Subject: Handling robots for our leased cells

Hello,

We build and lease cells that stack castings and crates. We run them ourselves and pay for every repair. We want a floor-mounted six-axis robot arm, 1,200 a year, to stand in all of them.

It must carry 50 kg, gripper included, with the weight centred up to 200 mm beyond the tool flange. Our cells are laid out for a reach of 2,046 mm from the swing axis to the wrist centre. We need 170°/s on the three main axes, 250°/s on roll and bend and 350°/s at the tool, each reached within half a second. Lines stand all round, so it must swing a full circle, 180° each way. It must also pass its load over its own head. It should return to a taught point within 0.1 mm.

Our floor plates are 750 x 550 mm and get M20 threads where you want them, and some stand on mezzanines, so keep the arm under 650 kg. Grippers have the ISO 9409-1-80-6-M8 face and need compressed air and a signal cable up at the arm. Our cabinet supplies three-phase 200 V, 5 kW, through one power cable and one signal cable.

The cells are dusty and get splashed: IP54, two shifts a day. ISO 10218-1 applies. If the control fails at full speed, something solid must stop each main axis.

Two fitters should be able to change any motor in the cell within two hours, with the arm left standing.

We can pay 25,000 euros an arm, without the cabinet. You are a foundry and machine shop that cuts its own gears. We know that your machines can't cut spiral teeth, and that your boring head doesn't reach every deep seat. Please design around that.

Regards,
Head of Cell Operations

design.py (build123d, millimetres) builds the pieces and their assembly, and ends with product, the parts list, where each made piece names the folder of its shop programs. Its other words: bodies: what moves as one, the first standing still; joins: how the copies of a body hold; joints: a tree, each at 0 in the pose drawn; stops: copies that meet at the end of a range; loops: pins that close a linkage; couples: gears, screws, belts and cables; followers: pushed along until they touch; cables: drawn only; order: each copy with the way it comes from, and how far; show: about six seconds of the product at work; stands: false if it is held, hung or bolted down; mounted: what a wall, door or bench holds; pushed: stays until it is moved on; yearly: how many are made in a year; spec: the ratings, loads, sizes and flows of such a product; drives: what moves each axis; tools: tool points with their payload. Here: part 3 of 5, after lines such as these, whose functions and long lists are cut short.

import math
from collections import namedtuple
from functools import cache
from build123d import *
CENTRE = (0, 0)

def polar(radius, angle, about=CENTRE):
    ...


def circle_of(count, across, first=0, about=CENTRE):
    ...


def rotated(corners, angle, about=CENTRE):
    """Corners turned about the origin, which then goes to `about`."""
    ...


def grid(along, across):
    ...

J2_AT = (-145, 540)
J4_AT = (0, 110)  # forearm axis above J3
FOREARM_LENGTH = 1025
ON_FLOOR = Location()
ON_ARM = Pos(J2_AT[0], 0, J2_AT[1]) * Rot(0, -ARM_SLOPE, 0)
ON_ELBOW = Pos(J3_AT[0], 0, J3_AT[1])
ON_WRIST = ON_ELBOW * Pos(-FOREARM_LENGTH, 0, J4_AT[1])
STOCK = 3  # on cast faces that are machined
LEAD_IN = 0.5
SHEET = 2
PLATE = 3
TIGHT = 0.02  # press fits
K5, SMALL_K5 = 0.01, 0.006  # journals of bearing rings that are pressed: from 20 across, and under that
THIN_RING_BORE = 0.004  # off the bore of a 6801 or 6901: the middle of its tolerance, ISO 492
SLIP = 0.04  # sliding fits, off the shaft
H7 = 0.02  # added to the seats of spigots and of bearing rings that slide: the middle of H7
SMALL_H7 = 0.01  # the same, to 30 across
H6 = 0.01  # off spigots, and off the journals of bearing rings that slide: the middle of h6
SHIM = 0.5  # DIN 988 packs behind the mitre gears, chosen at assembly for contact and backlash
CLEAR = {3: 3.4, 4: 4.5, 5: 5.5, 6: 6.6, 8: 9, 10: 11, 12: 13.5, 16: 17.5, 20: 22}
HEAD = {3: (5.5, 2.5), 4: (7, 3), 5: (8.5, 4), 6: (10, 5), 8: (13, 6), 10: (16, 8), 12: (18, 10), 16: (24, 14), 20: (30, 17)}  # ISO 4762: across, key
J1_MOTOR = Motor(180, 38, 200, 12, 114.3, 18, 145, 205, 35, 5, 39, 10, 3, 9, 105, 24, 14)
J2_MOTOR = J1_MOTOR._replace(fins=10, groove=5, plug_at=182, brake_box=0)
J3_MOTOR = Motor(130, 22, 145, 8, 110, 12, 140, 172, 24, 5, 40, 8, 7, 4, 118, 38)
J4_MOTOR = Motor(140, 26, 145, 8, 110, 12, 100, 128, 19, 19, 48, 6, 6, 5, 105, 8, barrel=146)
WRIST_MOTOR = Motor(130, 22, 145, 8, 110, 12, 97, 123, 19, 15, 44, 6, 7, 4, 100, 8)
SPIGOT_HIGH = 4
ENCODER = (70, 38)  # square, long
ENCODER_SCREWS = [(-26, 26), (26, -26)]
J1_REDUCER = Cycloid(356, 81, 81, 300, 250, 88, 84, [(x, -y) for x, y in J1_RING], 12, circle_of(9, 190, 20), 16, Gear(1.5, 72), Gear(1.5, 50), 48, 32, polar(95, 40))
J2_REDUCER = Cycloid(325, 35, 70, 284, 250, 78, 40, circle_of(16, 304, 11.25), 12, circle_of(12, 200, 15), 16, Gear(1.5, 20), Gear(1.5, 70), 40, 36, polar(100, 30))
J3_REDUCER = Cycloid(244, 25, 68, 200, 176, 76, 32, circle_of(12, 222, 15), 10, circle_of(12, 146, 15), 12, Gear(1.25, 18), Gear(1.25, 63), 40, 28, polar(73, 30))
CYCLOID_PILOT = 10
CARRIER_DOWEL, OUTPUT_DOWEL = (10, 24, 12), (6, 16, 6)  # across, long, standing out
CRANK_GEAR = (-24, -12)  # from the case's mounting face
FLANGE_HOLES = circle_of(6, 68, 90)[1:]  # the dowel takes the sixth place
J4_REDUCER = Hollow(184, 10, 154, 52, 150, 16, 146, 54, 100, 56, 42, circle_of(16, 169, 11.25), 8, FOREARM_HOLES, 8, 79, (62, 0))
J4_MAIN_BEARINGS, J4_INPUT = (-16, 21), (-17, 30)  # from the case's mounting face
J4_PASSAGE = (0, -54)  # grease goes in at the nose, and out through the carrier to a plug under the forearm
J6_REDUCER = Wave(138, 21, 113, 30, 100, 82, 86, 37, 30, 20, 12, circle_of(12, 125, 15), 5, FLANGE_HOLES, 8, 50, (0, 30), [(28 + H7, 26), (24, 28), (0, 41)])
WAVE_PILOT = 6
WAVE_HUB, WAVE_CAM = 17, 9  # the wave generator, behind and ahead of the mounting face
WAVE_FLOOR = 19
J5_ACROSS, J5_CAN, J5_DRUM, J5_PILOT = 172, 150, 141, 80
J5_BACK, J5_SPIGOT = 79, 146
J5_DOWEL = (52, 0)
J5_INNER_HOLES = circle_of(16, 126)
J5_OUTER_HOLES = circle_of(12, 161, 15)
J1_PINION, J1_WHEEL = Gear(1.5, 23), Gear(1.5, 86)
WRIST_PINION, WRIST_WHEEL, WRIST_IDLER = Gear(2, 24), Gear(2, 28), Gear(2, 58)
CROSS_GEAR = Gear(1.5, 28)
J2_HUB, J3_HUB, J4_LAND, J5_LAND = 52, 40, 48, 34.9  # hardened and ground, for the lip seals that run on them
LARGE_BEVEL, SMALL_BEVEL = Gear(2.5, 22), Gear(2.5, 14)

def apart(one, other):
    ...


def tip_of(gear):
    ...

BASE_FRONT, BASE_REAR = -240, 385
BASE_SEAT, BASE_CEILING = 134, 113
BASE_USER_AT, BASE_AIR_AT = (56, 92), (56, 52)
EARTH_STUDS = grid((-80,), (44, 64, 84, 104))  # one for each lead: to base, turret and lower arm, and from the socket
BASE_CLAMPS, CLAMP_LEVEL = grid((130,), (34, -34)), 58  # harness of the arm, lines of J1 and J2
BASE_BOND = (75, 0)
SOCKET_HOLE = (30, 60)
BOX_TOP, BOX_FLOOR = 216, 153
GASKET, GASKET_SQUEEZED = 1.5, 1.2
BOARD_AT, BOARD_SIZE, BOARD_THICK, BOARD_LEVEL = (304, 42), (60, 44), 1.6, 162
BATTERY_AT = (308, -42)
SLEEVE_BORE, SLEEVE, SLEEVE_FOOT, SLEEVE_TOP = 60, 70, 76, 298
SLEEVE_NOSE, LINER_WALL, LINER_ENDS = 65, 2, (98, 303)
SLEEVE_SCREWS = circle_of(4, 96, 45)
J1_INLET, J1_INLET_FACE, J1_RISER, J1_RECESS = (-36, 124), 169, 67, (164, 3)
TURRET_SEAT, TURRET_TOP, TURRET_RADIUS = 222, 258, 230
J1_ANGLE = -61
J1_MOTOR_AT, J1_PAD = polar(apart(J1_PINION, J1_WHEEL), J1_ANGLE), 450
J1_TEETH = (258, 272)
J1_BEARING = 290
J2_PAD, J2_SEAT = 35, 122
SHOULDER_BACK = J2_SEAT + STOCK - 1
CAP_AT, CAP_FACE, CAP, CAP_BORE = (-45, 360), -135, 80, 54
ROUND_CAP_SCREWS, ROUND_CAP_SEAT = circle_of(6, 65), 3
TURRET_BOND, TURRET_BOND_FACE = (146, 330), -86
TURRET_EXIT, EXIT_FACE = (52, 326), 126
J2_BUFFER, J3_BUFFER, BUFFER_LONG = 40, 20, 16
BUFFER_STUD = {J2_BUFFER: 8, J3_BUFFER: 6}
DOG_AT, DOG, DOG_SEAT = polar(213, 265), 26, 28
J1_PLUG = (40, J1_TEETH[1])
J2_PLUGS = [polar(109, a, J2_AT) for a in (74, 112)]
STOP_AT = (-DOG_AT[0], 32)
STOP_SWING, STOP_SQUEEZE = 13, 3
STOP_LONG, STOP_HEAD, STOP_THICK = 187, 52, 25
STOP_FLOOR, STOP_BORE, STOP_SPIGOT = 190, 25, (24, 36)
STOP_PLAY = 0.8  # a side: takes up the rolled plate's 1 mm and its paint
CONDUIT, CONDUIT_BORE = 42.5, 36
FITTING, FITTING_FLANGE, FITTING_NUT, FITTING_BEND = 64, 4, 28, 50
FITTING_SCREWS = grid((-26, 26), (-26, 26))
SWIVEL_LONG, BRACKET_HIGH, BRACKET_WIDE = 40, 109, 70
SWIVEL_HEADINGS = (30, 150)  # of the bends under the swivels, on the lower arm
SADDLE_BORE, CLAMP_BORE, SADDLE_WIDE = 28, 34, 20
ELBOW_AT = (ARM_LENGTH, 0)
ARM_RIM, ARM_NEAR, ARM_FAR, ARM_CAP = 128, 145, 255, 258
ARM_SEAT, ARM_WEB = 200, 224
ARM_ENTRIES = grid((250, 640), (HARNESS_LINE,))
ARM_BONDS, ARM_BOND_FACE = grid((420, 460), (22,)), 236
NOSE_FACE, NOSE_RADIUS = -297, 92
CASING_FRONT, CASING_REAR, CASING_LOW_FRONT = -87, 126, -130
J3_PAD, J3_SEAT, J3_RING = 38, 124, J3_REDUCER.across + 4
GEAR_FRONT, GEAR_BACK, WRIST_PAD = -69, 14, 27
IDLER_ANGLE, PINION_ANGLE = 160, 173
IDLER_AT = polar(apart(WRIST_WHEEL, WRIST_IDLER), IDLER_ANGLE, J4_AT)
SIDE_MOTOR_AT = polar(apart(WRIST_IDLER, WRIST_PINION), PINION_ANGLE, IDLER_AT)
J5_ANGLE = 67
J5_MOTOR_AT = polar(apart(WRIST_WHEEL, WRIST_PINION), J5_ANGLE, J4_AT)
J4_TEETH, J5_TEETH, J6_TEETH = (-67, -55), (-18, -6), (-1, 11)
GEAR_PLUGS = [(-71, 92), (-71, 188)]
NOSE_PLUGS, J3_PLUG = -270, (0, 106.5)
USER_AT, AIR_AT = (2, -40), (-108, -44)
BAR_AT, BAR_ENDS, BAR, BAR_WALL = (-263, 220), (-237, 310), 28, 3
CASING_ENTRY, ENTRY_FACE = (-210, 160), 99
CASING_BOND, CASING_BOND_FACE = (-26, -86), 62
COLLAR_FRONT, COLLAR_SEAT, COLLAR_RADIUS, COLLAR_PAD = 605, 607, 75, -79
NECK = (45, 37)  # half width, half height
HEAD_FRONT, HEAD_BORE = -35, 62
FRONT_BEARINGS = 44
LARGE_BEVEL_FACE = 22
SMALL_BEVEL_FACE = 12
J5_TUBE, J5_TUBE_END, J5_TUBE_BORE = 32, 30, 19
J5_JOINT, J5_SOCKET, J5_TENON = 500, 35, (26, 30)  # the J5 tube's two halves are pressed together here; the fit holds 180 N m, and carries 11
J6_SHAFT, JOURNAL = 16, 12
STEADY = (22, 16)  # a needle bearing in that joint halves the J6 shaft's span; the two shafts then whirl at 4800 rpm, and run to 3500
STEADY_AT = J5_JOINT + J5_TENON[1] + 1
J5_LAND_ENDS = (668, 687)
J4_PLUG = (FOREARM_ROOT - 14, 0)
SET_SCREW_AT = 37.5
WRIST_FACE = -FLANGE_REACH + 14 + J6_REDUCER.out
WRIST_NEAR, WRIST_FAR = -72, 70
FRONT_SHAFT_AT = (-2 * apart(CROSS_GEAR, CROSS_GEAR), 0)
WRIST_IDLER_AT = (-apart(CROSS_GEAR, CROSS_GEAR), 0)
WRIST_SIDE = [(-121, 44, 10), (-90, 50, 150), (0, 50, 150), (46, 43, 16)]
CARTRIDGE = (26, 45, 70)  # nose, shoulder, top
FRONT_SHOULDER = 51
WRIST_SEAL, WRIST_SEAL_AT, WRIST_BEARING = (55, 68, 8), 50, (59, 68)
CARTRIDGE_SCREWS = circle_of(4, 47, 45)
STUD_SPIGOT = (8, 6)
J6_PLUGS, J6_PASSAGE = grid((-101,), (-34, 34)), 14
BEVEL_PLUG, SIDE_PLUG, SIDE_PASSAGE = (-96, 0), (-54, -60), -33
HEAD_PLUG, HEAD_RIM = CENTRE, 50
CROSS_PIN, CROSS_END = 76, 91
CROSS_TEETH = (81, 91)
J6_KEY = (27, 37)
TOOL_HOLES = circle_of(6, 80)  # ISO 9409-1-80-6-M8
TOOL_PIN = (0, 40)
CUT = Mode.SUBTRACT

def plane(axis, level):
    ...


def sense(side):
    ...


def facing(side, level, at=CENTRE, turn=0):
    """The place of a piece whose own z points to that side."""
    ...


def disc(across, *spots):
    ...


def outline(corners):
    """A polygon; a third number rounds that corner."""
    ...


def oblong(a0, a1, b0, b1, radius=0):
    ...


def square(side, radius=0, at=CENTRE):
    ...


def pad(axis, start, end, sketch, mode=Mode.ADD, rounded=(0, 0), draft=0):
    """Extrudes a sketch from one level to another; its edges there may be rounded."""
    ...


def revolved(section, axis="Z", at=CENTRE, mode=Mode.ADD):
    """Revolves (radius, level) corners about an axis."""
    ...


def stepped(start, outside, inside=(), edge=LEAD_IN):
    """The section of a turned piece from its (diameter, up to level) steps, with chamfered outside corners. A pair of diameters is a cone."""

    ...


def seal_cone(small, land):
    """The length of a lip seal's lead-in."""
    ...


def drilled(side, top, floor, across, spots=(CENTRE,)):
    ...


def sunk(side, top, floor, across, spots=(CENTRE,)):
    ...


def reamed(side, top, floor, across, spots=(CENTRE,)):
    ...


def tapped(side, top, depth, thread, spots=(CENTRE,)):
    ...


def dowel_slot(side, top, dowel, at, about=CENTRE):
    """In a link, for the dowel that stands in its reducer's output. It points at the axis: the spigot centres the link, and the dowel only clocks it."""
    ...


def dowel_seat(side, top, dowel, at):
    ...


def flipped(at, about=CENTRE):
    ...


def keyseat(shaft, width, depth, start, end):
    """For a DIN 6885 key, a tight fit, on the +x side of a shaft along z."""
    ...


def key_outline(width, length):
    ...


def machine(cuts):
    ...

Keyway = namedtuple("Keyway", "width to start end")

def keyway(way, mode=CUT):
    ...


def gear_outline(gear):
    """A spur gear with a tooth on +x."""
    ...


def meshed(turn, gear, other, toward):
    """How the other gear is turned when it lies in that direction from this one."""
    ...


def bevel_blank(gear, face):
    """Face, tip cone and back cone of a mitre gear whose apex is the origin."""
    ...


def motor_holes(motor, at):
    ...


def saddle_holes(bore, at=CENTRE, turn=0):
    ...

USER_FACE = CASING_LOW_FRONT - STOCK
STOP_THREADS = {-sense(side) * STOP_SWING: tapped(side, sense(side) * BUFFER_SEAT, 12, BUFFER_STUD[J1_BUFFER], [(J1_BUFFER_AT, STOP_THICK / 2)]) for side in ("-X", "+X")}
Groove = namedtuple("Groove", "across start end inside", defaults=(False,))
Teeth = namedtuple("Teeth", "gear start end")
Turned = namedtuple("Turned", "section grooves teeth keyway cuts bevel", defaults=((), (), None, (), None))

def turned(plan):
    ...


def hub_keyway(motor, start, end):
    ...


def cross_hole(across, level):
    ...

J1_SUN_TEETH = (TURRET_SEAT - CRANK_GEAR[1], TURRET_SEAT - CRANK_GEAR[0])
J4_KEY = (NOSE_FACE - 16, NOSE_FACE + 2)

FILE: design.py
J4_JOURNALS, J4_SHANK = (J4_REDUCER.bore - SLIP, 50 + K5), 44.5
J4_SHOULDER, J4_CLIP = (NOSE_FACE - level for level in J4_INPUT)
J4_CONE = GEAR_FRONT - 18
FLOAT_SEAT, FLOAT_GAP = 42 + H7, 2  # the J5 tube's rear bearing slides here, on a wave spring that draws the front pair onto their shoulder
SPRING_GAP = 1.5  # the same for the shafts of J6
J4_SHAFT = Turned(
    stepped(J4_CLIP - 5, [(J4_JOURNALS[0], J4_SHOULDER), (J4_SHANK, J4_CONE - seal_cone(J4_SHANK, J4_LAND)), ((J4_SHANK, J4_LAND), J4_CONE), (J4_LAND, GEAR_FRONT - 7),
                          (J4_JOURNALS[1], GEAR_FRONT), (tip_of(WRIST_WHEEL), J4_TEETH[1])], [(34, J4_TEETH[1] - 7 - FLOAT_GAP), (FLOAT_SEAT, J4_TEETH[1])], 0.3),
    [Groove(39.5, J4_CLIP - 1.85, J4_CLIP)], [Teeth(WRIST_WHEEL, GEAR_FRONT, J4_TEETH[1])], cuts=[keyseat(J4_REDUCER.bore, 6, 2.4, *J4_KEY)])


def make_j4_shaft():
    return turned(J4_SHAFT)


# The two long shafts are measured from the wrist centre.
J5_ENDS = (LARGE_BEVEL_FACE + 2, FOREARM_LENGTH + J6_TEETH[0] - 1)
J5_KEYS = (FRONT_BEARINGS - 21, FOREARM_LENGTH + J4_TEETH[1] + 10)
INNER_BEARINGS = CARTRIDGE[0]
J5_KEYSEATS = [keyseat(J5_TUBE_END, 6, 2.4, start + 2, start + 20) for start in J5_KEYS]
INNER_SEAT, STEADY_SEAT = 21 + SMALL_H7, STEADY[0] - TIGHT
J5_SHAFT = Turned(
    stepped(J5_ENDS[0], [(J5_TUBE_END + K5, FRONT_BEARINGS + 18), (J5_TUBE, J5_JOINT), (J5_TENON[0] + 2 * TIGHT, J5_JOINT + J5_TENON[1])],
            [(INNER_SEAT, INNER_BEARINGS + 10), (J5_TUBE_BORE, J5_JOINT + J5_TENON[1])], 0.3), cuts=J5_KEYSEATS[:1])
J5_REAR_SHAFT = Turned(
    stepped(J5_JOINT, [(J5_SOCKET, J5_LAND_ENDS[0]), (J5_LAND, J5_LAND_ENDS[1]), ((J5_LAND, J5_TUBE), J5_LAND_ENDS[1] + seal_cone(J5_TUBE, J5_LAND)),
                       (J5_TUBE, FOREARM_LENGTH + J4_TEETH[1] - 7), (J5_TUBE_END + K5, FOREARM_LENGTH + J4_TEETH[1]), (J5_TUBE_END - SLIP, J5_ENDS[1])],
            [(J5_TENON[0], STEADY_AT), (STEADY_SEAT, STEADY_AT + STEADY[1]), (J5_TUBE_BORE, J5_ENDS[1] - 5 - SPRING_GAP), (INNER_SEAT, J5_ENDS[1])], 0.3),
    [Groove(28.6, FOREARM_LENGTH + J5_TEETH[1], FOREARM_LENGTH + J5_TEETH[1] + 1.6)], cuts=J5_KEYSEATS[1:])


def make_j5_shaft():
    return turned(J5_SHAFT)


def make_j5_rear_shaft():
    return turned(J5_REAR_SHAFT)


J6_REAR, J6_SHOULDER = FOREARM_LENGTH + J6_TEETH[1], 14
J6_DRIVE_SHAFT = Turned(
    stepped(INNER_BEARINGS + 10 + SHIM, [(J6_SHAFT, J5_ENDS[1] - 5 - seal_cone(J6_SHOULDER, J6_SHAFT)), ((J6_SHAFT, J6_SHOULDER), J5_ENDS[1] - 5),
                                         (JOURNAL + SMALL_K5, J5_ENDS[1]), (JOURNAL - SLIP, J6_REAR + 2.5)], [(JOURNAL, CROSS_END + 2), (0, J6_REAR + 2.5)], 0.3),
    [Groove(11.5, J6_REAR, J6_REAR + 1.1)], cuts=[cross_hole(J6_SHAFT, CROSS_PIN), keyseat(JOURNAL, 4, 2.5, J6_REAR - 11, J6_REAR - 1)])


def make_j6_shaft():
    return turned(J6_DRIVE_SHAFT)


J5_WHEEL = Turned(stepped(J4_TEETH[1], [(34, J4_TEETH[1] + 1), (40, J5_TEETH[0]), (tip_of(WRIST_WHEEL), J5_TEETH[1])], [(J5_TUBE_END, J5_TEETH[1])]),
                  teeth=[Teeth(WRIST_WHEEL, *J5_TEETH)], keyway=Keyway(6, 16.8, J4_TEETH[1], J5_TEETH[1]))


def make_j5_wheel():
    return turned(J5_WHEEL)


J6_WHEEL = Turned(stepped(J6_TEETH[0] - 1, [(17, J6_TEETH[0]), (tip_of(WRIST_WHEEL), J6_TEETH[1])], [(JOURNAL, J6_TEETH[1])]),
                  teeth=[Teeth(WRIST_WHEEL, *J6_TEETH)], keyway=Keyway(4, 7.7, J6_TEETH[0] - 1, J6_TEETH[1]))


def make_j6_wheel():
    return turned(J6_WHEEL)


def large_bevel_section():
    cone, bore, back = bevel_blank(LARGE_BEVEL, LARGE_BEVEL_FACE), J5_TUBE_END / 2, FRONT_BEARINGS - SHIM
    return [(bore + LEAD_IN, LARGE_BEVEL_FACE), *cone, (20, cone[-1][1]), (20, back - 1), (18, back - 1), (18, back), (bore + LEAD_IN, back), (bore, back - LEAD_IN), (bore, LARGE_BEVEL_FACE + LEAD_IN)]


J5_BEVEL = Turned(large_bevel_section(), keyway=Keyway(6, 16.8, LARGE_BEVEL_FACE, FRONT_BEARINGS), cuts=[tapped("-X", -20, 7.5, 5, [(0, SET_SCREW_AT)])],
                  bevel=(LARGE_BEVEL, LARGE_BEVEL_FACE))


def make_j5_bevel():
    return turned(J5_BEVEL)


def bevel_shaft(shoulder, shank, drive):
    cone = bevel_blank(SMALL_BEVEL, SMALL_BEVEL_FACE)
    collar, behind = (JOURNAL + 3) / 2, stepped(shoulder, shank)[2:-1]
    section = [(0, SMALL_BEVEL_FACE), *cone, (collar, cone[-1][1]), (collar, shoulder), (shank[0][0] / 2, shoulder), *behind]
    return Turned(section, cuts=[drive], bevel=(SMALL_BEVEL, SMALL_BEVEL_FACE))


BEVEL_SHAFT = bevel_shaft(CARTRIDGE[0] - SHIM, [(JOURNAL + SMALL_K5, CARTRIDGE[2]), (JOURNAL - SLIP, CROSS_END)], cross_hole(JOURNAL, CROSS_PIN))
# The J6 input runs between a bearing in the housing and one in the reducer's output, each against a shoulder.
J6_FACE = FRONT_SHAFT_AT[0] - WRIST_FACE
PILOT_BEARING = J6_REDUCER.out - WAVE_FLOOR
FLANGE_BEVEL = bevel_shaft(J6_FACE - WAVE_HUB - SHIM, [(JOURNAL + K5, J6_FACE + PILOT_BEARING + 8)], keyseat(JOURNAL, 4, 2.5, *J6_KEY))


def make_bevel_shaft():
    return turned(BEVEL_SHAFT)

def make_flange_bevel():
    return turned(FLANGE_BEVEL)


CARTRIDGE_SEAT, CARTRIDGE_NOSE, CARTRIDGE_LAND, CARTRIDGE_JOURNAL = 24 + SMALL_H7, 52.5, WRIST_SEAL[0] - 0.1, 55 + K5


def cartridge(shoulder, *head):
    nose, _, top = CARTRIDGE
    return Turned(stepped(nose, [(40 - H6, shoulder), *head], [(CARTRIDGE_SEAT, nose + 6), (20, top - 6 - SPRING_GAP), (CARTRIDGE_SEAT, top)]),
                  cuts=[drilled("+Z", top, shoulder - 1, CLEAR[4], CARTRIDGE_SCREWS), drilled("+Z", top, nose - 1, CLEAR[4], circle_of(2, 32, 90))])


# The wrist turns on this one: its seal on the land, its bearing on the journal under the collar.
BEARING_CARTRIDGE = cartridge(CARTRIDGE[1], ((CARTRIDGE_NOSE, CARTRIDGE_LAND), CARTRIDGE[1] + seal_cone(CARTRIDGE_NOSE, CARTRIDGE_LAND)),
                              (CARTRIDGE_LAND, WRIST_BEARING[0]), (CARTRIDGE_JOURNAL, WRIST_BEARING[1]), (59, CARTRIDGE[2]))
FRONT_CARTRIDGE = cartridge(FRONT_SHOULDER, (55, CARTRIDGE[2]))


def make_cartridge():
    return turned(BEARING_CARTRIDGE)


def make_front_cartridge():
    return turned(FRONT_CARTRIDGE)


SIDE_GEAR = Turned(stepped(CARTRIDGE[2] + SHIM, [(19, CROSS_TEETH[0]), (tip_of(CROSS_GEAR), CROSS_TEETH[1])], [(JOURNAL, CROSS_TEETH[1])]),
                   teeth=[Teeth(CROSS_GEAR, *CROSS_TEETH)], cuts=[cross_hole(19, CROSS_PIN)])


def make_side_gear():
    return turned(SIDE_GEAR)


SIDE_BEARING = CROSS_TEETH[0] + 2
SIDE_IDLER_BORE = 22 - TIGHT / 2  # a light press, which leaves its small bearing some clearance
SIDE_IDLER = Turned(stepped(CROSS_TEETH[0] - 1, [(30, CROSS_TEETH[0]), (tip_of(CROSS_GEAR), CROSS_TEETH[1])], [(SIDE_IDLER_BORE, SIDE_BEARING + 6), (19, CROSS_TEETH[1])]),
                    [Groove(23, SIDE_BEARING - 1.1, SIDE_BEARING, True)], [Teeth(CROSS_GEAR, *CROSS_TEETH)])
STUD_TOP, STUD_WASHER = SIDE_BEARING + 6, 1.2
IDLER_STUD = Turned(stepped(-WRIST_NEAR - STUD_SPIGOT[1], [(STUD_SPIGOT[0] + TIGHT, -WRIST_NEAR), (20, 5 - WRIST_NEAR), (13, SIDE_BEARING), (10 - H6, STUD_TOP - 0.2)],
                            [(CLEAR[5], STUD_TOP - 0.2)], 0.3))


def make_side_idler():
    return turned(SIDE_IDLER)


def make_idler_stud():
    return turned(IDLER_STUD)


J5_COVER_RIM, J5_COVER_TOP = J5_BACK + 7, J5_BACK + 18
J5_COVER = Turned(stepped(J5_BACK, [(J5_ACROSS, J5_COVER_RIM), (J5_CAN, J5_BACK + 13), (30, J5_COVER_TOP)], [(J5_SPIGOT + H7, J5_BACK + 6), (0, J5_COVER_TOP)]),
                  cuts=[drilled("+Z", J5_COVER_RIM, J5_BACK - 1, CLEAR[5], J5_OUTER_HOLES), tapped("+Z", J5_COVER_TOP, 15, 10)])


def make_j5_cover():
    return turned(J5_COVER)


FLANGE_FACE = J6_REDUCER.out + 14
FLANGE_SEAT = FLANGE_FACE - 8.5
TOOL_FLANGE = Turned(  # ISO 9409-1-80-6-M8: 100 h8 outside, 50 H7 recess, 8 H7 pin hole
    stepped(J6_REDUCER.out, [(100, FLANGE_FACE)], [(J6_REDUCER.boss + H7, J6_REDUCER.out + 5), (20, FLANGE_FACE - 6), (50, FLANGE_FACE)]),
    cuts=[sunk("+Z", FLANGE_FACE, FLANGE_SEAT, 14, FLANGE_HOLES), drilled("+Z", FLANGE_SEAT, J6_REDUCER.out - 1, CLEAR[8], FLANGE_HOLES),
          tapped("+Z", FLANGE_FACE, 17, 8, TOOL_HOLES), reamed("+Z", FLANGE_FACE, FLANGE_FACE - 10, 8, [TOOL_PIN]), dowel_slot("-Z", J6_REDUCER.out, OUTPUT_DOWEL, J6_REDUCER.dowel)])


def make_tool_flange():
    return turned(TOOL_FLANGE)


ROUND_CAP = Turned(stepped(-8, [(CAP_BORE - 0.2, 0), (CAP, 4), (CAP - 5, 6.5)], [(CAP_BORE - 8, 1), (0, 6.5)]),
                   cuts=[sunk("+Z", 6.5, ROUND_CAP_SEAT, 6.5, ROUND_CAP_SCREWS), drilled("+Z", ROUND_CAP_SEAT, -1, CLEAR[3], ROUND_CAP_SCREWS)])
SWING_DOG = Turned(stepped(-DOG_SEAT, [(DOG + 3 * TIGHT, 30)], edge=1))
STOP_GAP = STOP_THICK + 2 * STOP_PLAY
STOP_PIN = Turned(stepped(-STOP_SPIGOT[1], [(STOP_SPIGOT[0] + 3 * TIGHT, 0), (STOP_BORE - 0.1, STOP_GAP), (36, STOP_GAP + 6)], edge=1))


def make_round_cap():
    return turned(ROUND_CAP)


def make_swing_dog():
    return turned(SWING_DOG)


def make_stop_pin():
    return turned(STOP_PIN)


# ================================================================ bought: servo motors, with the shaft along +z and the flange on z = 0
def end_thread(motor):
    return 8 if motor.shaft > 30 else 6


def screw_heads(side, level, across, spots):
    """Of the screws that belong to a bought unit."""
    top = level + sense(side) * across / 3
    pad(side[1], level, top, disc(across, *spots))
    pad(side[1], top, (level + top) / 2, disc(across / 2.5, *spots), CUT)


def motor_section(motor, shrink=0):
    """Square, with its corners drawn in for the flange screws, and finned on four sides."""
    half, notch = motor.frame / 2 - shrink, motor.bolts / math.sqrt(8) - HEAD[motor.screw][0] / 2 - 3
    quarter = [(half, -notch), (half, notch), (notch + 4, notch), (notch, notch + 4)]
    with BuildSketch() as sketch:
        add(outline([polar(math.hypot(*c), math.degrees(math.atan2(c[1], c[0])) + 90 * k) for k in range(4) for c in quarter]))
        if motor.barrel:
            Circle(motor.barrel / 2 - shrink, mode=Mode.INTERSECT)
        step, deep = 2 * notch / (motor.fins + 1), motor.frame / 14
        for k in range(4):
            with Locations(Rot(0, 0, 90 * k)), Locations(*[(half, -notch + step * (i + 1)) for i in range(motor.fins)]):
                Rectangle(2 * deep, motor.groove, mode=CUT)
    return sketch.sketch


def stack(motor):
    """Bore, outside and ends of the stator."""
    return round(0.45 * motor.frame), round(0.72 * motor.frame), -motor.flange - 8, 14 - motor.body


def power_socket(motor):
    """J3's faces backward, since the belly leaves no room under it."""
    if motor is J3_MOTOR:
        return facing("-Z", -motor.plug_at - terminal_wide(motor) / 2, (0, -motor.frame / 2 - motor.terminal / 2))
    return facing("-Y", -motor.frame / 2 - motor.terminal, (0, -motor.plug_at))


def plug_size(motor):
    return {35: 38, 24: 34, 19: 20}[motor.shaft]


def terminal_wide(motor):
    return plug_size(motor) + 8


def socket_room(across):
    with BuildPart() as room:
        pad("Z", 0, -across / 4, disc(0.6 * across))
    return room.part


def terminal_box(motor):
    pad("Y", -motor.frame / 2 + 16, -motor.frame / 2 - motor.terminal, square(terminal_wide(motor), 4, (0, -motor.plug_at)), rounded=(0, 2))
    add(socket_room(plug_size(motor)).moved(power_socket(motor)), mode=CUT)


@cache
def make_motor_frame(motor):
    _, outside, front, _ = stack(motor)
    with BuildPart() as piece:
        pad("Z", -motor.flange, 0, square(motor.frame, motor.corner))
        pad("Z", 0, SPIGOT_HIGH, disc(motor.spigot - H6))
        pad("Z", -motor.body, -motor.flange - 6, motor_section(motor))
        pad("Z", -motor.flange - 7, -motor.flange + 1, disc(0.86 * motor.frame))
        if motor.plug_at < motor.body - 14:
            terminal_box(motor)
        pad("Z", -motor.body, front, disc(outside), CUT)
        pad("Z", front, SPIGOT_HIGH, disc(motor.shaft + 6), CUT)
        pad("Z", -motor.flange, 0, disc(CLEAR[motor.screw], *motor_holes(motor, CENTRE)), CUT)
    return piece.part


@cache
def make_motor_stator(motor):
    bore, outside, front, rear = stack(motor)
    with BuildPart() as piece:
        revolved(stepped(rear - 10, [(outside - 8, rear), (outside, front - 12), (outside - 8, front - 2)], [(bore, front - 2)], 0))
    return piece.part


def brake_cuts(motor):
    return [tapped("-Z", -motor.brake, 9, 4, grid(*zip(*ENCODER_SCREWS)))]


@cache
def make_motor_brake(motor):
    """The tail of the motor, with its rear bearing and its spring brake."""
    half, step = motor.frame / 2, motor.body + 0.55 * (motor.brake - motor.body)
    with BuildPart() as piece:
        pad("Z", -step, -motor.body, motor_section(motor._replace(fins=motor.fins if motor.fins > 8 else 0), 1))
        revolved([(0, -motor.body - 1), (0.86 * half, -motor.body - 1), (0.86 * half, -motor.brake + 7), (0.74 * half, -motor.brake), (0, -motor.brake)])
        ties = [polar(0.93 * half, a) for a in ((28, 62, 118, 152, 208, 242, 298, 332) if motor.fins > 8 else (24, 66, 114, 156, 204, 246, 294, 336))]
        pad("Z", -step - 5, -step + 1, disc(motor.frame / 15, *ties))
        for at in ties:
            pad("Z", -step - 5, -step - 2, outline(circle_of(6, motor.frame / 28, about=at)), CUT)
        if motor.fins > 8:
            for turn in (0, 90, 180):
                for k in range(-2, 3):
                    pad("Z", -motor.brake, -motor.brake + 12, outline(rotated([(46, 11 * k - 2.5), (half, 11 * k - 2.5), (half, 11 * k + 2.5), (46, 11 * k + 2.5)], turn)), CUT)
            screw_heads("-Z", -motor.brake, 8, circle_of(4, 120, 45))
        if motor.brake_box:
            lid, middle = -half - motor.brake_box, -(motor.body + motor.brake) / 2 + 4
            pad("Y", -0.7 * half, lid, oblong(-28, 28, middle - 24, middle + 24, 6), rounded=(0, 2))
            screw_heads("-Y", lid, 6, grid((-20, 20), (middle - 16, middle + 16)))
        if motor.plug_at >= motor.body - 14:
            terminal_box(motor)
        revolved(stepped(-motor.brake, [(12, -motor.brake + 13), (0.5 * motor.frame, -motor.brake + 19), (motor.shaft + 0.1, -motor.body + 1)], edge=0), mode=CUT)
        pad("Z", -motor.body, 0, square(2 * motor.frame), CUT)
        machine(brake_cuts(motor))
    return piece.part


def rotor_cuts(motor):
    return [tapped("+Z", motor.tip, 20, end_thread(motor))]


@cache
def make_motor_rotor(motor):
    bore, _, front, rear = stack(motor)
    key = hub_keyway(motor, motor.shoulder + 3, motor.tip - 4)
    with BuildPart() as piece:
        revolved(stepped(-motor.brake - 12, [(11, -motor.brake + 13.2), (0.5 * motor.frame - 1, -motor.brake + 18.8), (motor.shaft, rear), (bore - 1, front - 12),
                                             (motor.shaft + 5.9, motor.shoulder), (motor.shaft - TIGHT, motor.tip)], edge=0))
        keyway(key._replace(width=key.width - TIGHT, to=key.to - 0.3), Mode.ADD)
        machine(rotor_cuts(motor))
    return piece.part


ENCODER_SOCKET = facing("-Y", -ENCODER[0] / 2, (0, -ENCODER[1] / 2))
ENCODER_SEAT = 6 - ENCODER[1]


@cache
def make_encoder():
    side, long = ENCODER
    with BuildPart() as piece:
        pad("Z", -long, 0, square(side, 9), rounded=(3, 0))
        pad("Z", -long - 1.5, -long + 1, disc(13))
        revolved(stepped(-26, [(48, -14), (11.4, 0)], edge=0), mode=CUT)
        add(socket_room(14).moved(ENCODER_SOCKET), mode=CUT)
        screw_heads("-Y", -side / 2, 4.5, grid((-19, 19), (-29, -9)))
        machine([sunk("-Z", -long, ENCODER_SEAT, 8, ENCODER_SCREWS), drilled("-Z", ENCODER_SEAT, 1, CLEAR[4], ENCODER_SCREWS)])
    return piece.part


def plug_outlet(across):
    """Where the cable leaves an elbow plug, along +x."""
    return (1.25 * across, 0, {38: 68, 34: 48}.get(across, 0.6 * across))


@cache
def make_elbow_plug(across):
    reach, _, neck = plug_outlet(across)
    with BuildPart() as piece:
        revolved([(0, -across / 4), (0.3 * across, -across / 4), (0.3 * across, 0), (0.5 * across, 0), (0.5 * across, 0.4 * neck), (0.45 * across, 0.45 * neck),
                  (0.45 * across, neck + 0.45 * across, 0.3 * across), (0, neck + 0.45 * across)])
        revolved([(0, 0), (0.4 * across, 0), (0.4 * across, 0.6 * reach), (0.48 * across, 0.6 * reach), (0.48 * across, 0.85 * reach), (0.3 * across, reach), (0, reach)], "X", (0, neck))
        if across > 34:  # the cable clamp
            pad("Z", neck - 6, neck + 6, oblong(0.62 * reach, 0.83 * reach, -across / 2 - 7, across / 2 + 7, 3))
            screw_heads("+Z", neck + 6, 6, grid((0.725 * reach,), (-across / 2 - 2.5, across / 2 + 2.5)))
    return piece.part


# ================================================================ bought: reducers, with the output toward +z and the case's mounting face on z = 0, but J5's with z from the wrist's centre
CRANK_ANGLES = (0, 120, 240)
O_RING_CORD = 3


def cycloid_case_cuts(size):
    if size.flange == size.body:
        return [tapped("-Z", 0, 28, size.case_screw, size.case_holes)]
    return [drilled("-Z", 0, size.flange + 1, CLEAR[size.case_screw], size.case_holes)]


def make_cycloid_case(size):
    """The pin ring, with the outer races of the two main bearings."""
    outside = [(size.pilot - H6, 0), (size.across, size.flange)] + [(size.pilot, size.body)] * (size.body > size.flange)
    with BuildPart() as piece:
        revolved(stepped(-CYCLOID_PILOT, outside, [(size.carrier + 0.2, 18), (size.carrier - 14, 46), (size.carrier + 0.2, size.body)], 1))
        pad("Z", -7, -3, disc(size.pilot + 1) - disc(size.pilot - 1.6 * O_RING_CORD), CUT)
        if size.flange == size.body:  # the seam of the ring that holds its seal
            pad("Z", size.body - 8, size.body - 7, disc(size.across + 1) - disc(size.across - 2), CUT)
        machine(cycloid_case_cuts(size))
    return piece.part


def carrier_cuts(size):
    return [tapped("+Z", size.out, 26, size.out_screw, size.out_holes), dowel_seat("+Z", size.out, CARRIER_DOWEL, size.dowel)]


def make_cycloid_carrier(size):
    with BuildPart() as piece:
        revolved(stepped(-CYCLOID_PILOT, [(size.carrier, 17.9), (size.carrier - 14.2, 46.1), (size.carrier - H6, size.out)], [(size.bore, size.out)], 1))
        pad("Z", -CYCLOID_PILOT, size.out, disc(size.journal, *[polar(apart(size.sun, size.crank), a) for a in CRANK_ANGLES]), CUT)
        machine(carrier_cuts(size))
    return piece.part


def make_crank(size):
    """A crankshaft with its spur gear."""
    with BuildPart() as piece:
        pad("Z", *CRANK_GEAR, gear_outline(size.crank))
        pad("Z", CRANK_GEAR[0], CRANK_GEAR[0] + 2, disc(0.55 * tip_of(size.crank)) - disc(0.7 * size.journal), CUT)
        pad("Z", CRANK_GEAR[1], size.out - 10, disc(size.journal - 0.1))
    return piece.part


def make_wave_case(size):
    with BuildPart() as piece:
        revolved(stepped(-WAVE_PILOT, [(size.pilot - H6, 0), (size.across, size.flange), (size.body, size.long)], [(size.cup + 0.2, 10), (size.cup + 3, size.out - 16.1), (size.disc + 0.2, size.long)], 1))
        machine([drilled("-Z", 0, size.flange + 1, CLEAR[size.case_screw], size.case_holes)])
    return piece.part


def output_cuts(size):
    return [tapped("+Z", size.out, 13, size.out_screw, size.out_holes), dowel_seat("+Z", size.out, OUTPUT_DOWEL, size.dowel)]


def make_wave_output(size):
    """The flexible cup on its output flange, whose centre takes the input's second bearing."""
    with BuildPart() as piece:
        revolved(stepped(-4, [(size.cup, size.out - 16), (size.disc, size.out), (size.boss - H6, size.out + 4)], [(size.cup - 2, size.out - WAVE_FLOOR), *size.centre], 0))
        machine(output_cuts(size))
    return piece.part


def make_wave_generator(size):
    with BuildPart() as piece:
        revolved(stepped(-WAVE_HUB, [(size.hub + K5, -5), (size.hub + 4, -3), (size.cup - 2.1, WAVE_CAM)], [(size.bore, WAVE_CAM)]))
        keyway(Keyway(4, size.bore / 2 + 1.8, -WAVE_HUB, WAVE_CAM))
    return piece.part


def make_j6_seal_ring():
    with BuildPart() as piece:
        revolved(stepped(J6_REDUCER.long, [(J6_REDUCER.body, J6_REDUCER.out - 1)], [(J6_REDUCER.disc + 0.2, J6_REDUCER.out - 1)]))
    return piece.part


J4_SEAL, J4_BOSS_TOP = (J5_LAND, 62, 7), J4_REDUCER.out + 4


def make_j4_case():
    """The pin ring, between the seats of two angular-contact bearings that stand back to back."""
    size, (rear, front), (_, outside, wide) = J4_REDUCER, J4_MAIN_BEARINGS, BEARING_SIZES["J4 main"]
    with BuildPart() as piece:
        revolved(stepped(-size.back, [(size.pilot - H6, 0), (size.across, size.flange), (size.body, size.long)],
                         [(outside, rear + wide), (outside - 8, front), (outside, front + wide), (size.disc + 0.2, size.long)], 1))
        machine([drilled("-Z", 0, size.flange + 1, CLEAR[size.case_screw], size.case_holes)])
    return piece.part


def make_j4_carrier():
    """The output, with the cycloid discs that lie between its two plates."""
    size, (rear, front), (bore, outside, wide) = J4_REDUCER, J4_MAIN_BEARINGS, BEARING_SIZES["J4 main"]
    with BuildPart() as piece:
        revolved(stepped(rear - 3, [(bore + 7, rear), (bore, rear + wide + 1), (outside - 8.2, front - 1), (bore, front + wide), (bore + 7, front + wide + 1), (size.disc, size.out), (size.boss - H6, J4_BOSS_TOP)],
                         [(size.hub + 0.1, rear + wide), (size.hub + 10.2, front), (size.hub + 0.1, J4_BOSS_TOP - J4_SEAL[2]), (J4_SEAL[1], J4_BOSS_TOP)]))
        machine(output_cuts(size) + [drilled("+Z", size.out, rear - 4, 6, [flipped(J4_PASSAGE)])])
    return piece.part


def make_j4_input():
    """The hollow eccentric shaft, which runs in both plates of the carrier."""
    size, (rear, front), wide = J4_REDUCER, J4_MAIN_BEARINGS, BEARING_SIZES["J4 main"][2]
    with BuildPart() as piece:
        revolved(stepped(J4_INPUT[0], [(size.hub, rear + wide + 0.1), (size.hub + 10, front - 0.1), (size.hub, J4_INPUT[1])], [(size.bore, J4_INPUT[1])], 0.3))
        keyway(Keyway(6, size.bore / 2 + 1.8, *J4_INPUT))
    return piece.part


def make_j5_case():
    with BuildPart() as piece:
        revolved(stepped(50, [(J5_CAN - H6, WRIST_FAR), (J5_ACROSS, J5_BACK), (J5_SPIGOT - SLIP, J5_BACK + 5)],
                         [(J5_DRUM + 0.2, 58), (J5_DRUM + 4.2, 66), (J5_DRUM + 0.2, J5_BACK + 1), (36.1, J5_BACK + 5)]))
        machine([drilled("+Z", J5_BACK, WRIST_FAR - 1, CLEAR[5], J5_OUTER_HOLES), sunk("+Z", J5_BACK + 5, J5_BACK, 10, J5_INNER_HOLES)])
    return piece.part


def make_j5_carrier():
    with BuildPart() as piece:
        revolved(stepped(NECK[0] - 3, [(J5_PILOT - H6, NECK[0]), (J5_DRUM, 58.1), (J5_DRUM + 4, 65.9), (J5_DRUM, J5_BACK)], [(62, NECK[0] + 1), (36.1, 54), (60.2, 70), (36.1, J5_BACK)]))
        machine([sunk("+Z", J5_BACK, J5_BACK - 6, 9.5, J5_INNER_HOLES), drilled("+Z", J5_BACK - 6, NECK[0] - 1, CLEAR[5], J5_INNER_HOLES), dowel_seat("-Z", NECK[0], OUTPUT_DOWEL, J5_DOWEL)])
    return piece.part


def make_j5_input():
    """The eccentric shaft."""
    with BuildPart() as piece:
        revolved(stepped(LARGE_BEVEL_FACE + 1, [(J5_TUBE_END + TIGHT, FRONT_BEARINGS), (36, 54.1), (60, 69.9), (36, J5_BACK + 4)], [(14, J5_BACK + 4)]))
        machine(J5_SHAFT.cuts)
    return piece.part


# ================================================================ bought: standard parts
BEARING_SIZES = {"6001": (12, 28, 8), "6004": (20, 42, 12), "6801": (12, 21, 5), "6900": (10, 22, 6), "6901": (12, 24, 6),
                 "6806": (30, 42, 7), "6906": (30, 47, 9), "6908": (40, 62, 12), "6810": (50, 65, 7), "6811": (55, 72, 9), "6814": (70, 90, 10), "J4 main": (116, 140, 14)}


@cache
def make_ring(number, which):
    bore, outside, wide = BEARING_SIZES[number]
    race, track = (bore + share * (outside - bore) for share in (0.32, 0.2))
    near, far = wide / 3, 2 * wide / 3
    with BuildPart() as piece:
        if which == "inner":
            revolved(stepped(0, [(race, near - 0.05), (track, far + 0.05), (race, wide)], [(bore - THIN_RING_BORE * (number in ("6801", "6901")), wide)], 0.3))
        else:
            shield = outside - 0.25 * (outside - bore)
            revolved(stepped(0, [(outside, wide)], [(shield, 0.3), (race + 0.1, near), (track + 0.1, far), (race + 0.1, wide - 0.3), (shield, wide)], 0.3))
    return piece.part


@cache
def make_screw(d, length):
    """ISO 4762."""
    across, key = HEAD[d]
    with BuildPart() as piece:
        revolved([(0, -length), (d / 2 - 0.6, -length), (d / 2, 0.6 - length), (d / 2, 0), (across / 2, 0), (across / 2, 0.9 * d), (across / 2 - 0.1 * d, d), (0, d)])
        pad("Z", 0.45 * d, d, outline(circle_of(6, key / math.cos(math.radians(30)))), CUT)
    return piece.part


@cache
def make_button_screw(length):
    """ISO 7380, M5."""
    with BuildPart() as piece:
        revolved([(0, -length), (1.9, -length), (2.5, 0.6 - length), (2.5, 0), (4.75, 0), (4.75, 0.4), (4.3, 1.1), (1.9, 2.75), (0, 2.75)])
        pad("Z", 1.2, 2.75, outline(circle_of(6, 3.46)), CUT)
    return piece.part


def make_set_screw(d):
    """ISO 4026, as long as it is thick; the M10 one is the grease plug."""
    with BuildPart() as piece:
        revolved([(0, -d), (d / 2 - 0.6, -d), (d / 2, 0.6 - d), (d / 2, 0), (0, 0)])
        pad("Z", -0.39 * d, 0, outline(circle_of(6, d / 2 / math.cos(math.radians(30)))), CUT)
    return piece.part


def make_nut(d):
    """ISO 4032."""
    corners, high = {5: (9.2, 4.7), 6: (11.5, 5.2)}[d]
    with BuildPart() as piece:
        pad("Z", 0, high, outline(circle_of(6, corners)) - disc(d))
    return piece.part


def make_tube(outside, bore, long):
    """Washers, shims, pins and the battery."""
    with BuildPart() as piece:
        revolved(stepped(0, [(outside, long)], [(bore, long)], 0.3))
    return piece.part


def make_lip_seal(bore, outside, wide):
    with BuildPart() as piece:
        revolved([(bore / 2, wide), (bore / 2, wide - 1.5), (bore / 2 + 1.5, 0), (outside / 2, 0), (outside / 2, wide), (outside / 2 - 1.5, wide), (outside / 2 - 1.5, 2), (bore / 2 + 3, 2), (bore / 2 + 2, wide)])
    return piece.part


def make_o_ring(pilot):
    with BuildPart() as piece:
        Torus(pilot / 2 - 0.3 * O_RING_CORD, O_RING_CORD / 2)
    return piece.part


def make_key(wide, high, long):
    """DIN 6885 A, lying on x = 0."""
    with BuildPart() as piece:
        pad("X", 0, high, key_outline(wide - TIGHT, long - 0.1))
    return piece.part


def make_circlip(groove, outside, thick):
    with BuildPart() as piece:
        pad("Z", 0, thick, disc(outside) - disc(groove) - oblong(-outside, 0, -1.5, 1.5))
    return piece.part


def make_bore_circlip(groove, inside, thick):
    with BuildPart() as piece:
        pad("Z", 0, thick, disc(groove) - disc(inside) - oblong(-groove, 0, -groove / 8, groove / 8))
    return piece.part


def make_end_cap():
    with BuildPart() as piece:
        revolved(stepped(0, [(HEAD_BORE, 5)], [(0, 2), (HEAD_BORE - 4, 5)]))
    return piece.part


EYE_SHANK = 27


def make_eye_bolt():
    """DIN 580, M16."""
    with BuildPart() as piece:
        revolved([(0, -EYE_SHANK), (8, -EYE_SHANK), (8, 0), (17.5, 0), (17.5, 6), (9, 12), (0, 12)])
        with Locations(Pos(0, 0, 35) * Rot(90, 0, 0)):
            Torus(24.5, 7)
    return piece.part


def make_buffer(across, long=BUFFER_LONG):
    stud = BUFFER_STUD[across] / 2
    with BuildPart() as piece:
        revolved([(0, -10), (stud, -10), (stud, 0), (across / 2, 0), (across / 2, long, 3), (0, long)])
    return piece.part


def make_saddle(bore):
    """A saddle over a tube or a bundle along y."""
    r, foot = bore / 2, bore / 2 + 16
    with BuildPart() as piece:
        pad("Y", -SADDLE_WIDE / 2, SADDLE_WIDE / 2, disc(2 * r + 4, (0, r)) + oblong(-r - 2, r + 2, 0, r) + oblong(-foot, foot, 0, 2) - disc(2 * r, (0, r)) - oblong(-r, r, -3, r))
        pad("Z", 0, 2, disc(CLEAR[5], *saddle_holes(bore)), CUT)
    return piece.part


def fitting_nut():
    """Grips and seals the conduit's corrugations."""
    with BuildPart() as nut:
        revolved(stepped(0, [(48, 8), (52, FITTING_NUT)], [(CONDUIT_BORE, 4), (CONDUIT, FITTING_NUT)], 0))
    return nut.part


def make_conduit_fitting():
    with BuildPart() as piece:
        pad("Z", 0, FITTING_FLANGE, square(FITTING, 7) - disc(CONDUIT_BORE) - disc(CLEAR[5], *FITTING_SCREWS))
        add(fitting_nut().moved(Pos(0, 0, FITTING_FLANGE)))
    return piece.part


def make_conduit_elbow():
    """The conduit leaves along +x."""
    with BuildPart() as piece:
        pad("Z", 0, FITTING_FLANGE, square(FITTING, 7) - disc(CONDUIT_BORE) - disc(CLEAR[5], *FITTING_SCREWS))
        revolve(plane("Z", FITTING_FLANGE) * (disc(CONDUIT_BORE + 6) - disc(CONDUIT_BORE)), Axis((FITTING_BEND, 0, FITTING_FLANGE), (0, 1, 0)), 90)
        add(fitting_nut().moved(facing("+X", FITTING_BEND, (0, FITTING_FLANGE + FITTING_BEND))))
    return piece.part


def make_swivel_flange():
    with BuildPart() as piece:
        pad("Z", 0, FITTING_FLANGE, square(FITTING, 7) - disc(CONDUIT_BORE) - disc(CLEAR[5], *FITTING_SCREWS))
        revolved(stepped(FITTING_FLANGE, [(42, 12), (46, 18)], [(CONDUIT_BORE, 18)], 0))
    return piece.part


def make_swivel_collar():
    """Grips the conduit, and turns freely on the flange's neck."""
    with BuildPart() as piece:
        revolved(stepped(FITTING_FLANGE + 0.1, [(52, SWIVEL_LONG)], [(42.2, 11.9), (46.2, 18.1), (CONDUIT_BORE, 20), (CONDUIT, SWIVEL_LONG)], 0))
    return piece.part


def make_sleeve_liner():
    start, end = LINER_ENDS
    with BuildPart() as piece:
        revolved(stepped(start, [(SLEEVE_BORE + 4 * TIGHT, SLEEVE_TOP), (SLEEVE_NOSE - 1, end)], [(SLEEVE_BORE - 2 * LINER_WALL, end)]))
    return piece.part


def make_dust_cap():
    with BuildPart() as piece:
        revolved(stepped(16, [(38, 28)], [(32, 24), (0, 28)], 0.8))
    return piece.part


def make_bar_cap():
    with BuildPart() as piece:
        bore = BAR / 2 - BAR_WALL
        revolved([(0, -12), (bore - 0.5, -12), (bore + 0.25, -10), (bore + 0.25, 0), (BAR / 2 + 0.5, 0), (BAR / 2 + 0.5, 4, 2), (bore, 4), (bore, 3), (bore - 1, 3), (bore - 2, 4), (0, 4)])
    return piece.part


def make_grommet(hole, lines):
    """With a tight hole for each line."""
    with BuildPart() as piece:
        revolved(stepped(-9, [(hole, 0), (hole + 7, 3)]))
        for across, at in lines:
            pad("Z", -9, 3, disc(across, at), CUT)
    return piece.part


SOCKET_CUTS = [tapped("-Z", 0, 8, 4, [(0, -37), (0, 37)])]


def make_base_socket():
    wide, high = SOCKET_HOLE
    with BuildPart() as piece:
        pad("Z", 0, 12, oblong(-20, 20, -44, 44, 5))
        pad("Z", -16, 24, oblong(0.5 - wide / 2, wide / 2 - 0.5, 0.5 - high / 2, high / 2 - 0.5, 3))
        pad("Z", 10, 24, oblong(3 - wide / 2, wide / 2 - 3, 3 - high / 2, high / 2 - 3, 2), CUT)
        machine(SOCKET_CUTS)
    return piece.part


BULKHEAD_BACK = -14


def make_bulkhead(thread, bore):
    """A round connector or an air union that a nut holds in a plate."""
    with BuildPart() as piece:
        revolved(stepped(BULKHEAD_BACK, [(thread, 0), (thread + 8, 4), (thread + 4, 16), (thread + 7, 24)], [(0, 14), (bore, 24)] if thread > 20 else [(bore, 24)]))
        if thread > 20:
            pad("Z", 0, 3, square(thread + 16, 4))
            screw_heads("+Z", 3, 5.5, circle_of(4, thread + 20, 45))
    return piece.part


def make_bulkhead_nut(thread):
    with BuildPart() as piece:
        pad("Z", 0, 5, outline(circle_of(6, thread + 10)) - disc(thread))
    return piece.part


# ================================================================ where the drives, bearings and screws sit
Drive = namedtuple("Drive", "name motor link frame side level at upright rotor_frame rotor_at turn")
IDLER_TURN = meshed(0, WRIST_WHEEL, WRIST_IDLER, IDLER_ANGLE)
SIDE_TURN = meshed(IDLER_TURN, WRIST_IDLER, WRIST_PINION, PINION_ANGLE)
DRIVES = {
    1: Drive("J1", J1_MOTOR, "turret", ON_FLOOR, "-Z", J1_PAD, J1_MOTOR_AT, 180, ON_FLOOR, J1_MOTOR_AT, meshed(0, J1_WHEEL, J1_PINION, J1_ANGLE)),
    2: Drive("J2", J2_MOTOR, "turret", ON_FLOOR, "+Y", J2_PAD, J2_AT, 180, ON_ARM, CENTRE, 0),
    3: Drive("J3", J3_MOTOR, "elbow", ON_ELBOW, "+Y", J3_PAD, CENTRE, 180, ON_ARM, ELBOW_AT, 0),
    4: Drive("J4", J4_MOTOR, "elbow", ON_ELBOW, "+X", CASING_FRONT, SIDE_MOTOR_AT, 0, ON_ELBOW, SIDE_MOTOR_AT, SIDE_TURN),
    5: Drive("Wrist", WRIST_MOTOR, "elbow", ON_ELBOW, "-X", WRIST_PAD, J5_MOTOR_AT, 180, ON_ELBOW, J5_MOTOR_AT, meshed(0, WRIST_WHEEL, WRIST_PINION, J5_ANGLE)),
    6: Drive("Wrist", WRIST_MOTOR, "elbow", ON_ELBOW, "-X", WRIST_PAD, SIDE_MOTOR_AT, 180, ON_ELBOW, SIDE_MOTOR_AT, SIDE_TURN),
}
POWER_OUTLET = {1: 50, 2: 188, 3: 0, 4: 60, 5: 0, 6: 180}  # how each elbow plug is turned in its socket
ENCODER_OUTLET = {1: 0, 2: 180, 3: 0, 4: 180, 5: 0, 6: 180}


def motor_place(axis):
    drive = DRIVES[axis]
    return drive.frame * facing(drive.side, drive.level, drive.at, drive.upright)


def rotor_place(axis, along=0):
    drive = DRIVES[axis]
    return drive.rotor_frame * facing(drive.side, drive.level, drive.rotor_at, drive.turn) * Pos(0, 0, along)


def encoder_place(axis):
    return motor_place(axis) * Pos(0, 0, -DRIVES[axis].motor.brake) * Rot(0, 0, -90 if axis == 1 else 0)


def power_plug_place(axis):
    return motor_place(axis) * power_socket(DRIVES[axis].motor) * Rot(0, 0, POWER_OUTLET[axis])


def encoder_plug_place(axis):
    return encoder_place(axis) * ENCODER_SOCKET * Rot(0, 0, ENCODER_OUTLET[axis])


def crank_places(size, frame, side, level, about=CENTRE):
    return [frame * facing(side, level, polar(apart(size.sun, size.crank), a, about), meshed(0, size.sun, size.crank, a)) for a in CRANK_ANGLES]


J1_CRANKS = crank_places(J1_REDUCER, ON_FLOOR, "-Z", TURRET_SEAT)
J2_CRANKS = crank_places(J2_REDUCER, ON_ARM, "+Y", J2_SEAT)
J3_CRANKS = crank_places(J3_REDUCER, ON_ARM, "+Y", J3_SEAT, ELBOW_AT)
J1_PLACE = facing("-Z", TURRET_SEAT)
J2_PLACE = facing("+Y", J2_SEAT, J2_AT)
J3_PLACE = ON_ELBOW * facing("+Y", J3_SEAT)
J4_PLACE = ON_ELBOW * facing("-X", NOSE_FACE, J4_AT)
J5_PLACE = ON_WRIST * facing("+Y", 0)
J6_PLACE = ON_WRIST * facing("-X", WRIST_FACE, turn=180)
ELBOW_AXIS = ON_ELBOW * facing("+X", 0, J4_AT)
IDLER_AXIS = ON_ELBOW * facing("+X", 0, IDLER_AT, IDLER_TURN)
J5_AXIS = ON_WRIST * facing("+X", 0)
J5_INPUT = ON_WRIST * facing("+Y", 0, turn=180 / LARGE_BEVEL.teeth)
J6_AXIS = ON_WRIST * facing("+X", 0, turn=180 / SMALL_BEVEL.teeth)
J6_INPUT = ON_WRIST * facing("-X", FRONT_SHAFT_AT[0], turn=180 / SMALL_BEVEL.teeth)
CROSS_AXIS = ON_WRIST * facing("-Y", 0)
FRONT_AXIS = ON_WRIST * facing("-Y", 0, FRONT_SHAFT_AT)
SIDE_IDLER_AXIS = ON_WRIST * facing("-Y", 0, WRIST_IDLER_AT, 180 / CROSS_GEAR.teeth)
BASE_PANEL = facing("+X", BASE_REAR + PLATE)
USER_SOCKETS = [BASE_PANEL * Pos(*BASE_USER_AT), ON_ELBOW * facing("-X", USER_FACE - PLATE, USER_AT)]
AIR_UNIONS = [BASE_PANEL * Pos(*BASE_AIR_AT), ON_ELBOW * facing("-X", USER_FACE - PLATE, AIR_AT)]
LID_LEVEL = BOX_TOP + GASKET_SQUEEZED

SET_SCREWS = [place * facing("-X", -20, (0, SET_SCREW_AT)) for place in (J5_AXIS, J5_INPUT)]
STOP_AXIS = facing("+Y", STOP_FLOOR, STOP_AT, 180)
STOP_LEVER = STOP_AXIS * Pos(0, 0, STOP_PLAY) * Rot(0, 0, STOP_SWING)
STOP_BUFFERS = [STOP_LEVER * Rot(0, 0, -tipped) * facing(cut.side, cut.top, *cut.spots) for tipped, cut in STOP_THREADS.items()]
FITTINGS = [("turret", facing("+Y", EXIT_FACE, TURRET_EXIT)), ("elbow", ON_ELBOW * facing("+Y", ENTRY_FACE, CASING_ENTRY))]
ARM_FITTINGS = [("lower arm", ON_ARM * facing("+Y", ARM_CAP, at, turn)) for at, turn in zip(ARM_ENTRIES, (180, 0))]
HUBS = [ON_ARM * facing("+Y", ARM_CAP + SHEET, at, turn) for at, turn in zip((CENTRE, ELBOW_AT), SWIVEL_HEADINGS)]
BRACKETS = [hub * Rot(0, 0, 90) for hub in HUBS]
SWIVELS = [hub * Pos(0, 0, BRACKET_HIGH) for hub in HUBS]
HUB_FITTINGS = [("lower arm", hub * Pos(0, 0, BRACKET_HIGH - PLATE) * Rot(180, 0, 0)) for hub in HUBS]
# Each end of an earth lead has a lug and a screw of its own, on the connector plate or in a casting; their seats are left bare of paint.
STUDS = [("base", facing("-X", BASE_REAR, at)) for at in EARTH_STUDS]
BONDS = [("base", facing("-Z", BASE_CEILING, BASE_BOND)), ("turret", facing("-Y", TURRET_BOND_FACE, TURRET_BOND)),
         *[("lower arm", ON_ARM * facing("-Y", ARM_BOND_FACE, at)) for at in ARM_BONDS], ("elbow", ON_ELBOW * facing("-Y", CASING_BOND_FACE, CASING_BOND))]
EARTHS = STUDS + BONDS
CARRIERS = [(J1_PLACE, J1_REDUCER), (ON_ARM * facing("+Y", J2_SEAT), J2_REDUCER), (ON_ARM * facing("+Y", J3_SEAT, ELBOW_AT), J3_REDUCER)]
OUTPUT_DOWELS = [J4_PLACE * Pos(*J4_REDUCER.dowel, J4_REDUCER.out), J5_PLACE * facing("-Z", NECK[0], J5_DOWEL), J6_PLACE * Pos(*J6_REDUCER.dowel, J6_REDUCER.out)]
SMALL_SHIMS = [(body, place * Pos(0, 0, level)) for body, place, levels in (
    ("J6 shaft", J6_AXIS, (INNER_BEARINGS - SHIM, INNER_BEARINGS + 10)), ("cross shaft", CROSS_AXIS, (CARTRIDGE[0] - SHIM, CARTRIDGE[2])),
    ("front shaft", FRONT_AXIS, (CARTRIDGE[0] - SHIM, CARTRIDGE[2])), ("J6 input", J6_PLACE, (-WAVE_HUB - SHIM, PILOT_BEARING - SHIM))) for level in levels]


def up(place, along):
    return place * Pos(0, 0, along)


def overturned(place, along):
    return up(place, along) * Rot(180, 0, 0)


def dowels(dowel, places):
    across, long, out = dowel
    return copies_of(make_tube(across, 0, long), [up(place, out - long) for place in places])


def across_shaft(place, level, long):
    return place * Pos(-long / 2, 0, level) * Rot(0, 90, 0)


# Only one ring of a bearing is pressed, and by its own face; the other slides, so that no fitting force goes through the balls.
# number: (place, body of the inner ring, body of the outer ring, the pressed ring, its seat)
BEARINGS = {
    "6814": [(Pos(0, 0, z), "base", "J1 centre gear", "outer", "Centre gear-1") for z in (J1_SUN_TEETH[0], J1_TEETH[1] - 10)],
    "6908": [(Pos(*J1_MOTOR_AT, J1_BEARING), "J1 rotor", "turret", "inner", "J1 pinion-1")],
    "6810": [(up(ELBOW_AXIS, GEAR_FRONT - 7), "J4 shaft", "elbow", "inner", "J4 shaft-1")],
    "6001": [(up(J6_PLACE, PILOT_BEARING), "J6 input", "flange", "inner", "Flange bevel-1")],
    "6806": [(up(ELBOW_AXIS, J4_TEETH[1] - 7), "J5 shaft", "J4 shaft", "inner", "J5 rear shaft-1")],
    "6004": [(up(IDLER_AXIS, J4_TEETH[0]), "elbow", "J4 idler", "outer", "Idler-1"), (up(IDLER_AXIS, J6_TEETH[0]), "elbow", "J6 idler", "outer", "Idler-2"),
             (up(J6_PLACE, -WAVE_HUB), "J6 input", "wrist", "inner", "J6 reducer wave generator-1")],
    "6906": [(up(J5_AXIS, FRONT_BEARINGS + k), "J5 shaft", "forearm", "inner", "J5 shaft-1") for k in (0, 9)],
    "6801": [(up(J5_AXIS, INNER_BEARINGS + k), "J6 shaft", "J5 shaft", "inner", "Bevel shaft-1") for k in (0, 5)] + [(up(J5_AXIS, J5_ENDS[1] - 5), "J6 shaft", "J5 shaft", "inner", "J6 shaft-1")],
    "6901": [(up(CROSS_AXIS, z), "cross shaft", "forearm", "inner", "Bevel shaft-2") for z in (CARTRIDGE[0], CARTRIDGE[2] - 6)]
    + [(up(FRONT_AXIS, z), "front shaft", "wrist", "inner", "Bevel shaft-3") for z in (CARTRIDGE[0], CARTRIDGE[2] - 6)],
    "6811": [(up(CROSS_AXIS, WRIST_BEARING[0]), "forearm", "wrist", "inner", "Cartridge-1")],
    "6900": [(up(SIDE_IDLER_AXIS, SIDE_BEARING), "wrist", "side idler", "outer", "Side idler-1")],
}
WIDE_CLEARANCE = ("6001", "6004", "6801", "6814", "6900", "6901")
IDLERS = [up(IDLER_AXIS, J4_TEETH[0]), overturned(IDLER_AXIS, J6_TEETH[1])]


def rings(number, which):
    return [row[0] * make_ring(number, which) for row in BEARINGS[number]]


def on_face(body, frame, side, level, spots):
    return [(body, frame * facing(side, level, spot)) for spot in spots]


def motor_screws(*axes):
    return [(DRIVES[a].link, motor_place(a) * facing("-Z", -DRIVES[a].motor.flange, s)) for a in axes for s in motor_holes(DRIVES[a].motor, CENTRE)]


BATTERY_SADDLE = Pos(*BATTERY_AT, BOARD_LEVEL) * Rot(0, 0, 90)
CLAMPS = [facing("-Z", CLAMP_LEVEL, at, 90) for at in BASE_CLAMPS]
GREASE_PLUGS = on_face("turret", ON_FLOOR, "+Y", SHOULDER_BACK, [J1_PLUG]) + on_face("base", ON_FLOOR, "+Y", J1_INLET_FACE, [J1_INLET]) \
    + on_face("turret", ON_FLOOR, "-Y", J2_PAD - STOCK, J2_PLUGS) + on_face("lower arm", ON_ARM, "+Y", ARM_WEB, [CENTRE, ELBOW_AT]) \
    + on_face("elbow", ON_ELBOW, "+X", WRIST_PAD, GEAR_PLUGS) + on_face("wrist", ON_WRIST, "+Y", J5_COVER_TOP, [CENTRE]) \
    + on_face("elbow", ON_ELBOW, "+Y", NOSE_RADIUS, [(NOSE_PLUGS, J4_AT[1])]) + on_face("forearm", ON_WRIST, "-Z", -COLLAR_RADIUS, [J4_PLUG]) \
    + on_face("elbow", ON_ELBOW, "-Z", -J3_RING / 2, [J3_PLUG]) + on_face("forearm", ON_WRIST, "-Z", -HEAD_RIM, [HEAD_PLUG]) \
    + on_face("wrist", ON_WRIST, "+Y", WRIST_FAR, [*J6_PLUGS, BEVEL_PLUG]) + on_face("wrist", ON_WRIST, "-Z", -WRIST_SIDE[1][1], [SIDE_PLUG])
# name: thread, length, and (body, place) of each. Those of reducers, motors, forearm and tool flange are class 12.9.
SCREWS = {
    "J1 carrier screw": (16, 45, on_face("base", ON_FLOOR, "-Z", BASE_CEILING, J1_REDUCER.out_holes)),
    "Sleeve screw": (6, 20, on_face("base", ON_FLOOR, "-Z", BASE_CEILING - 10, SLEEVE_SCREWS)),
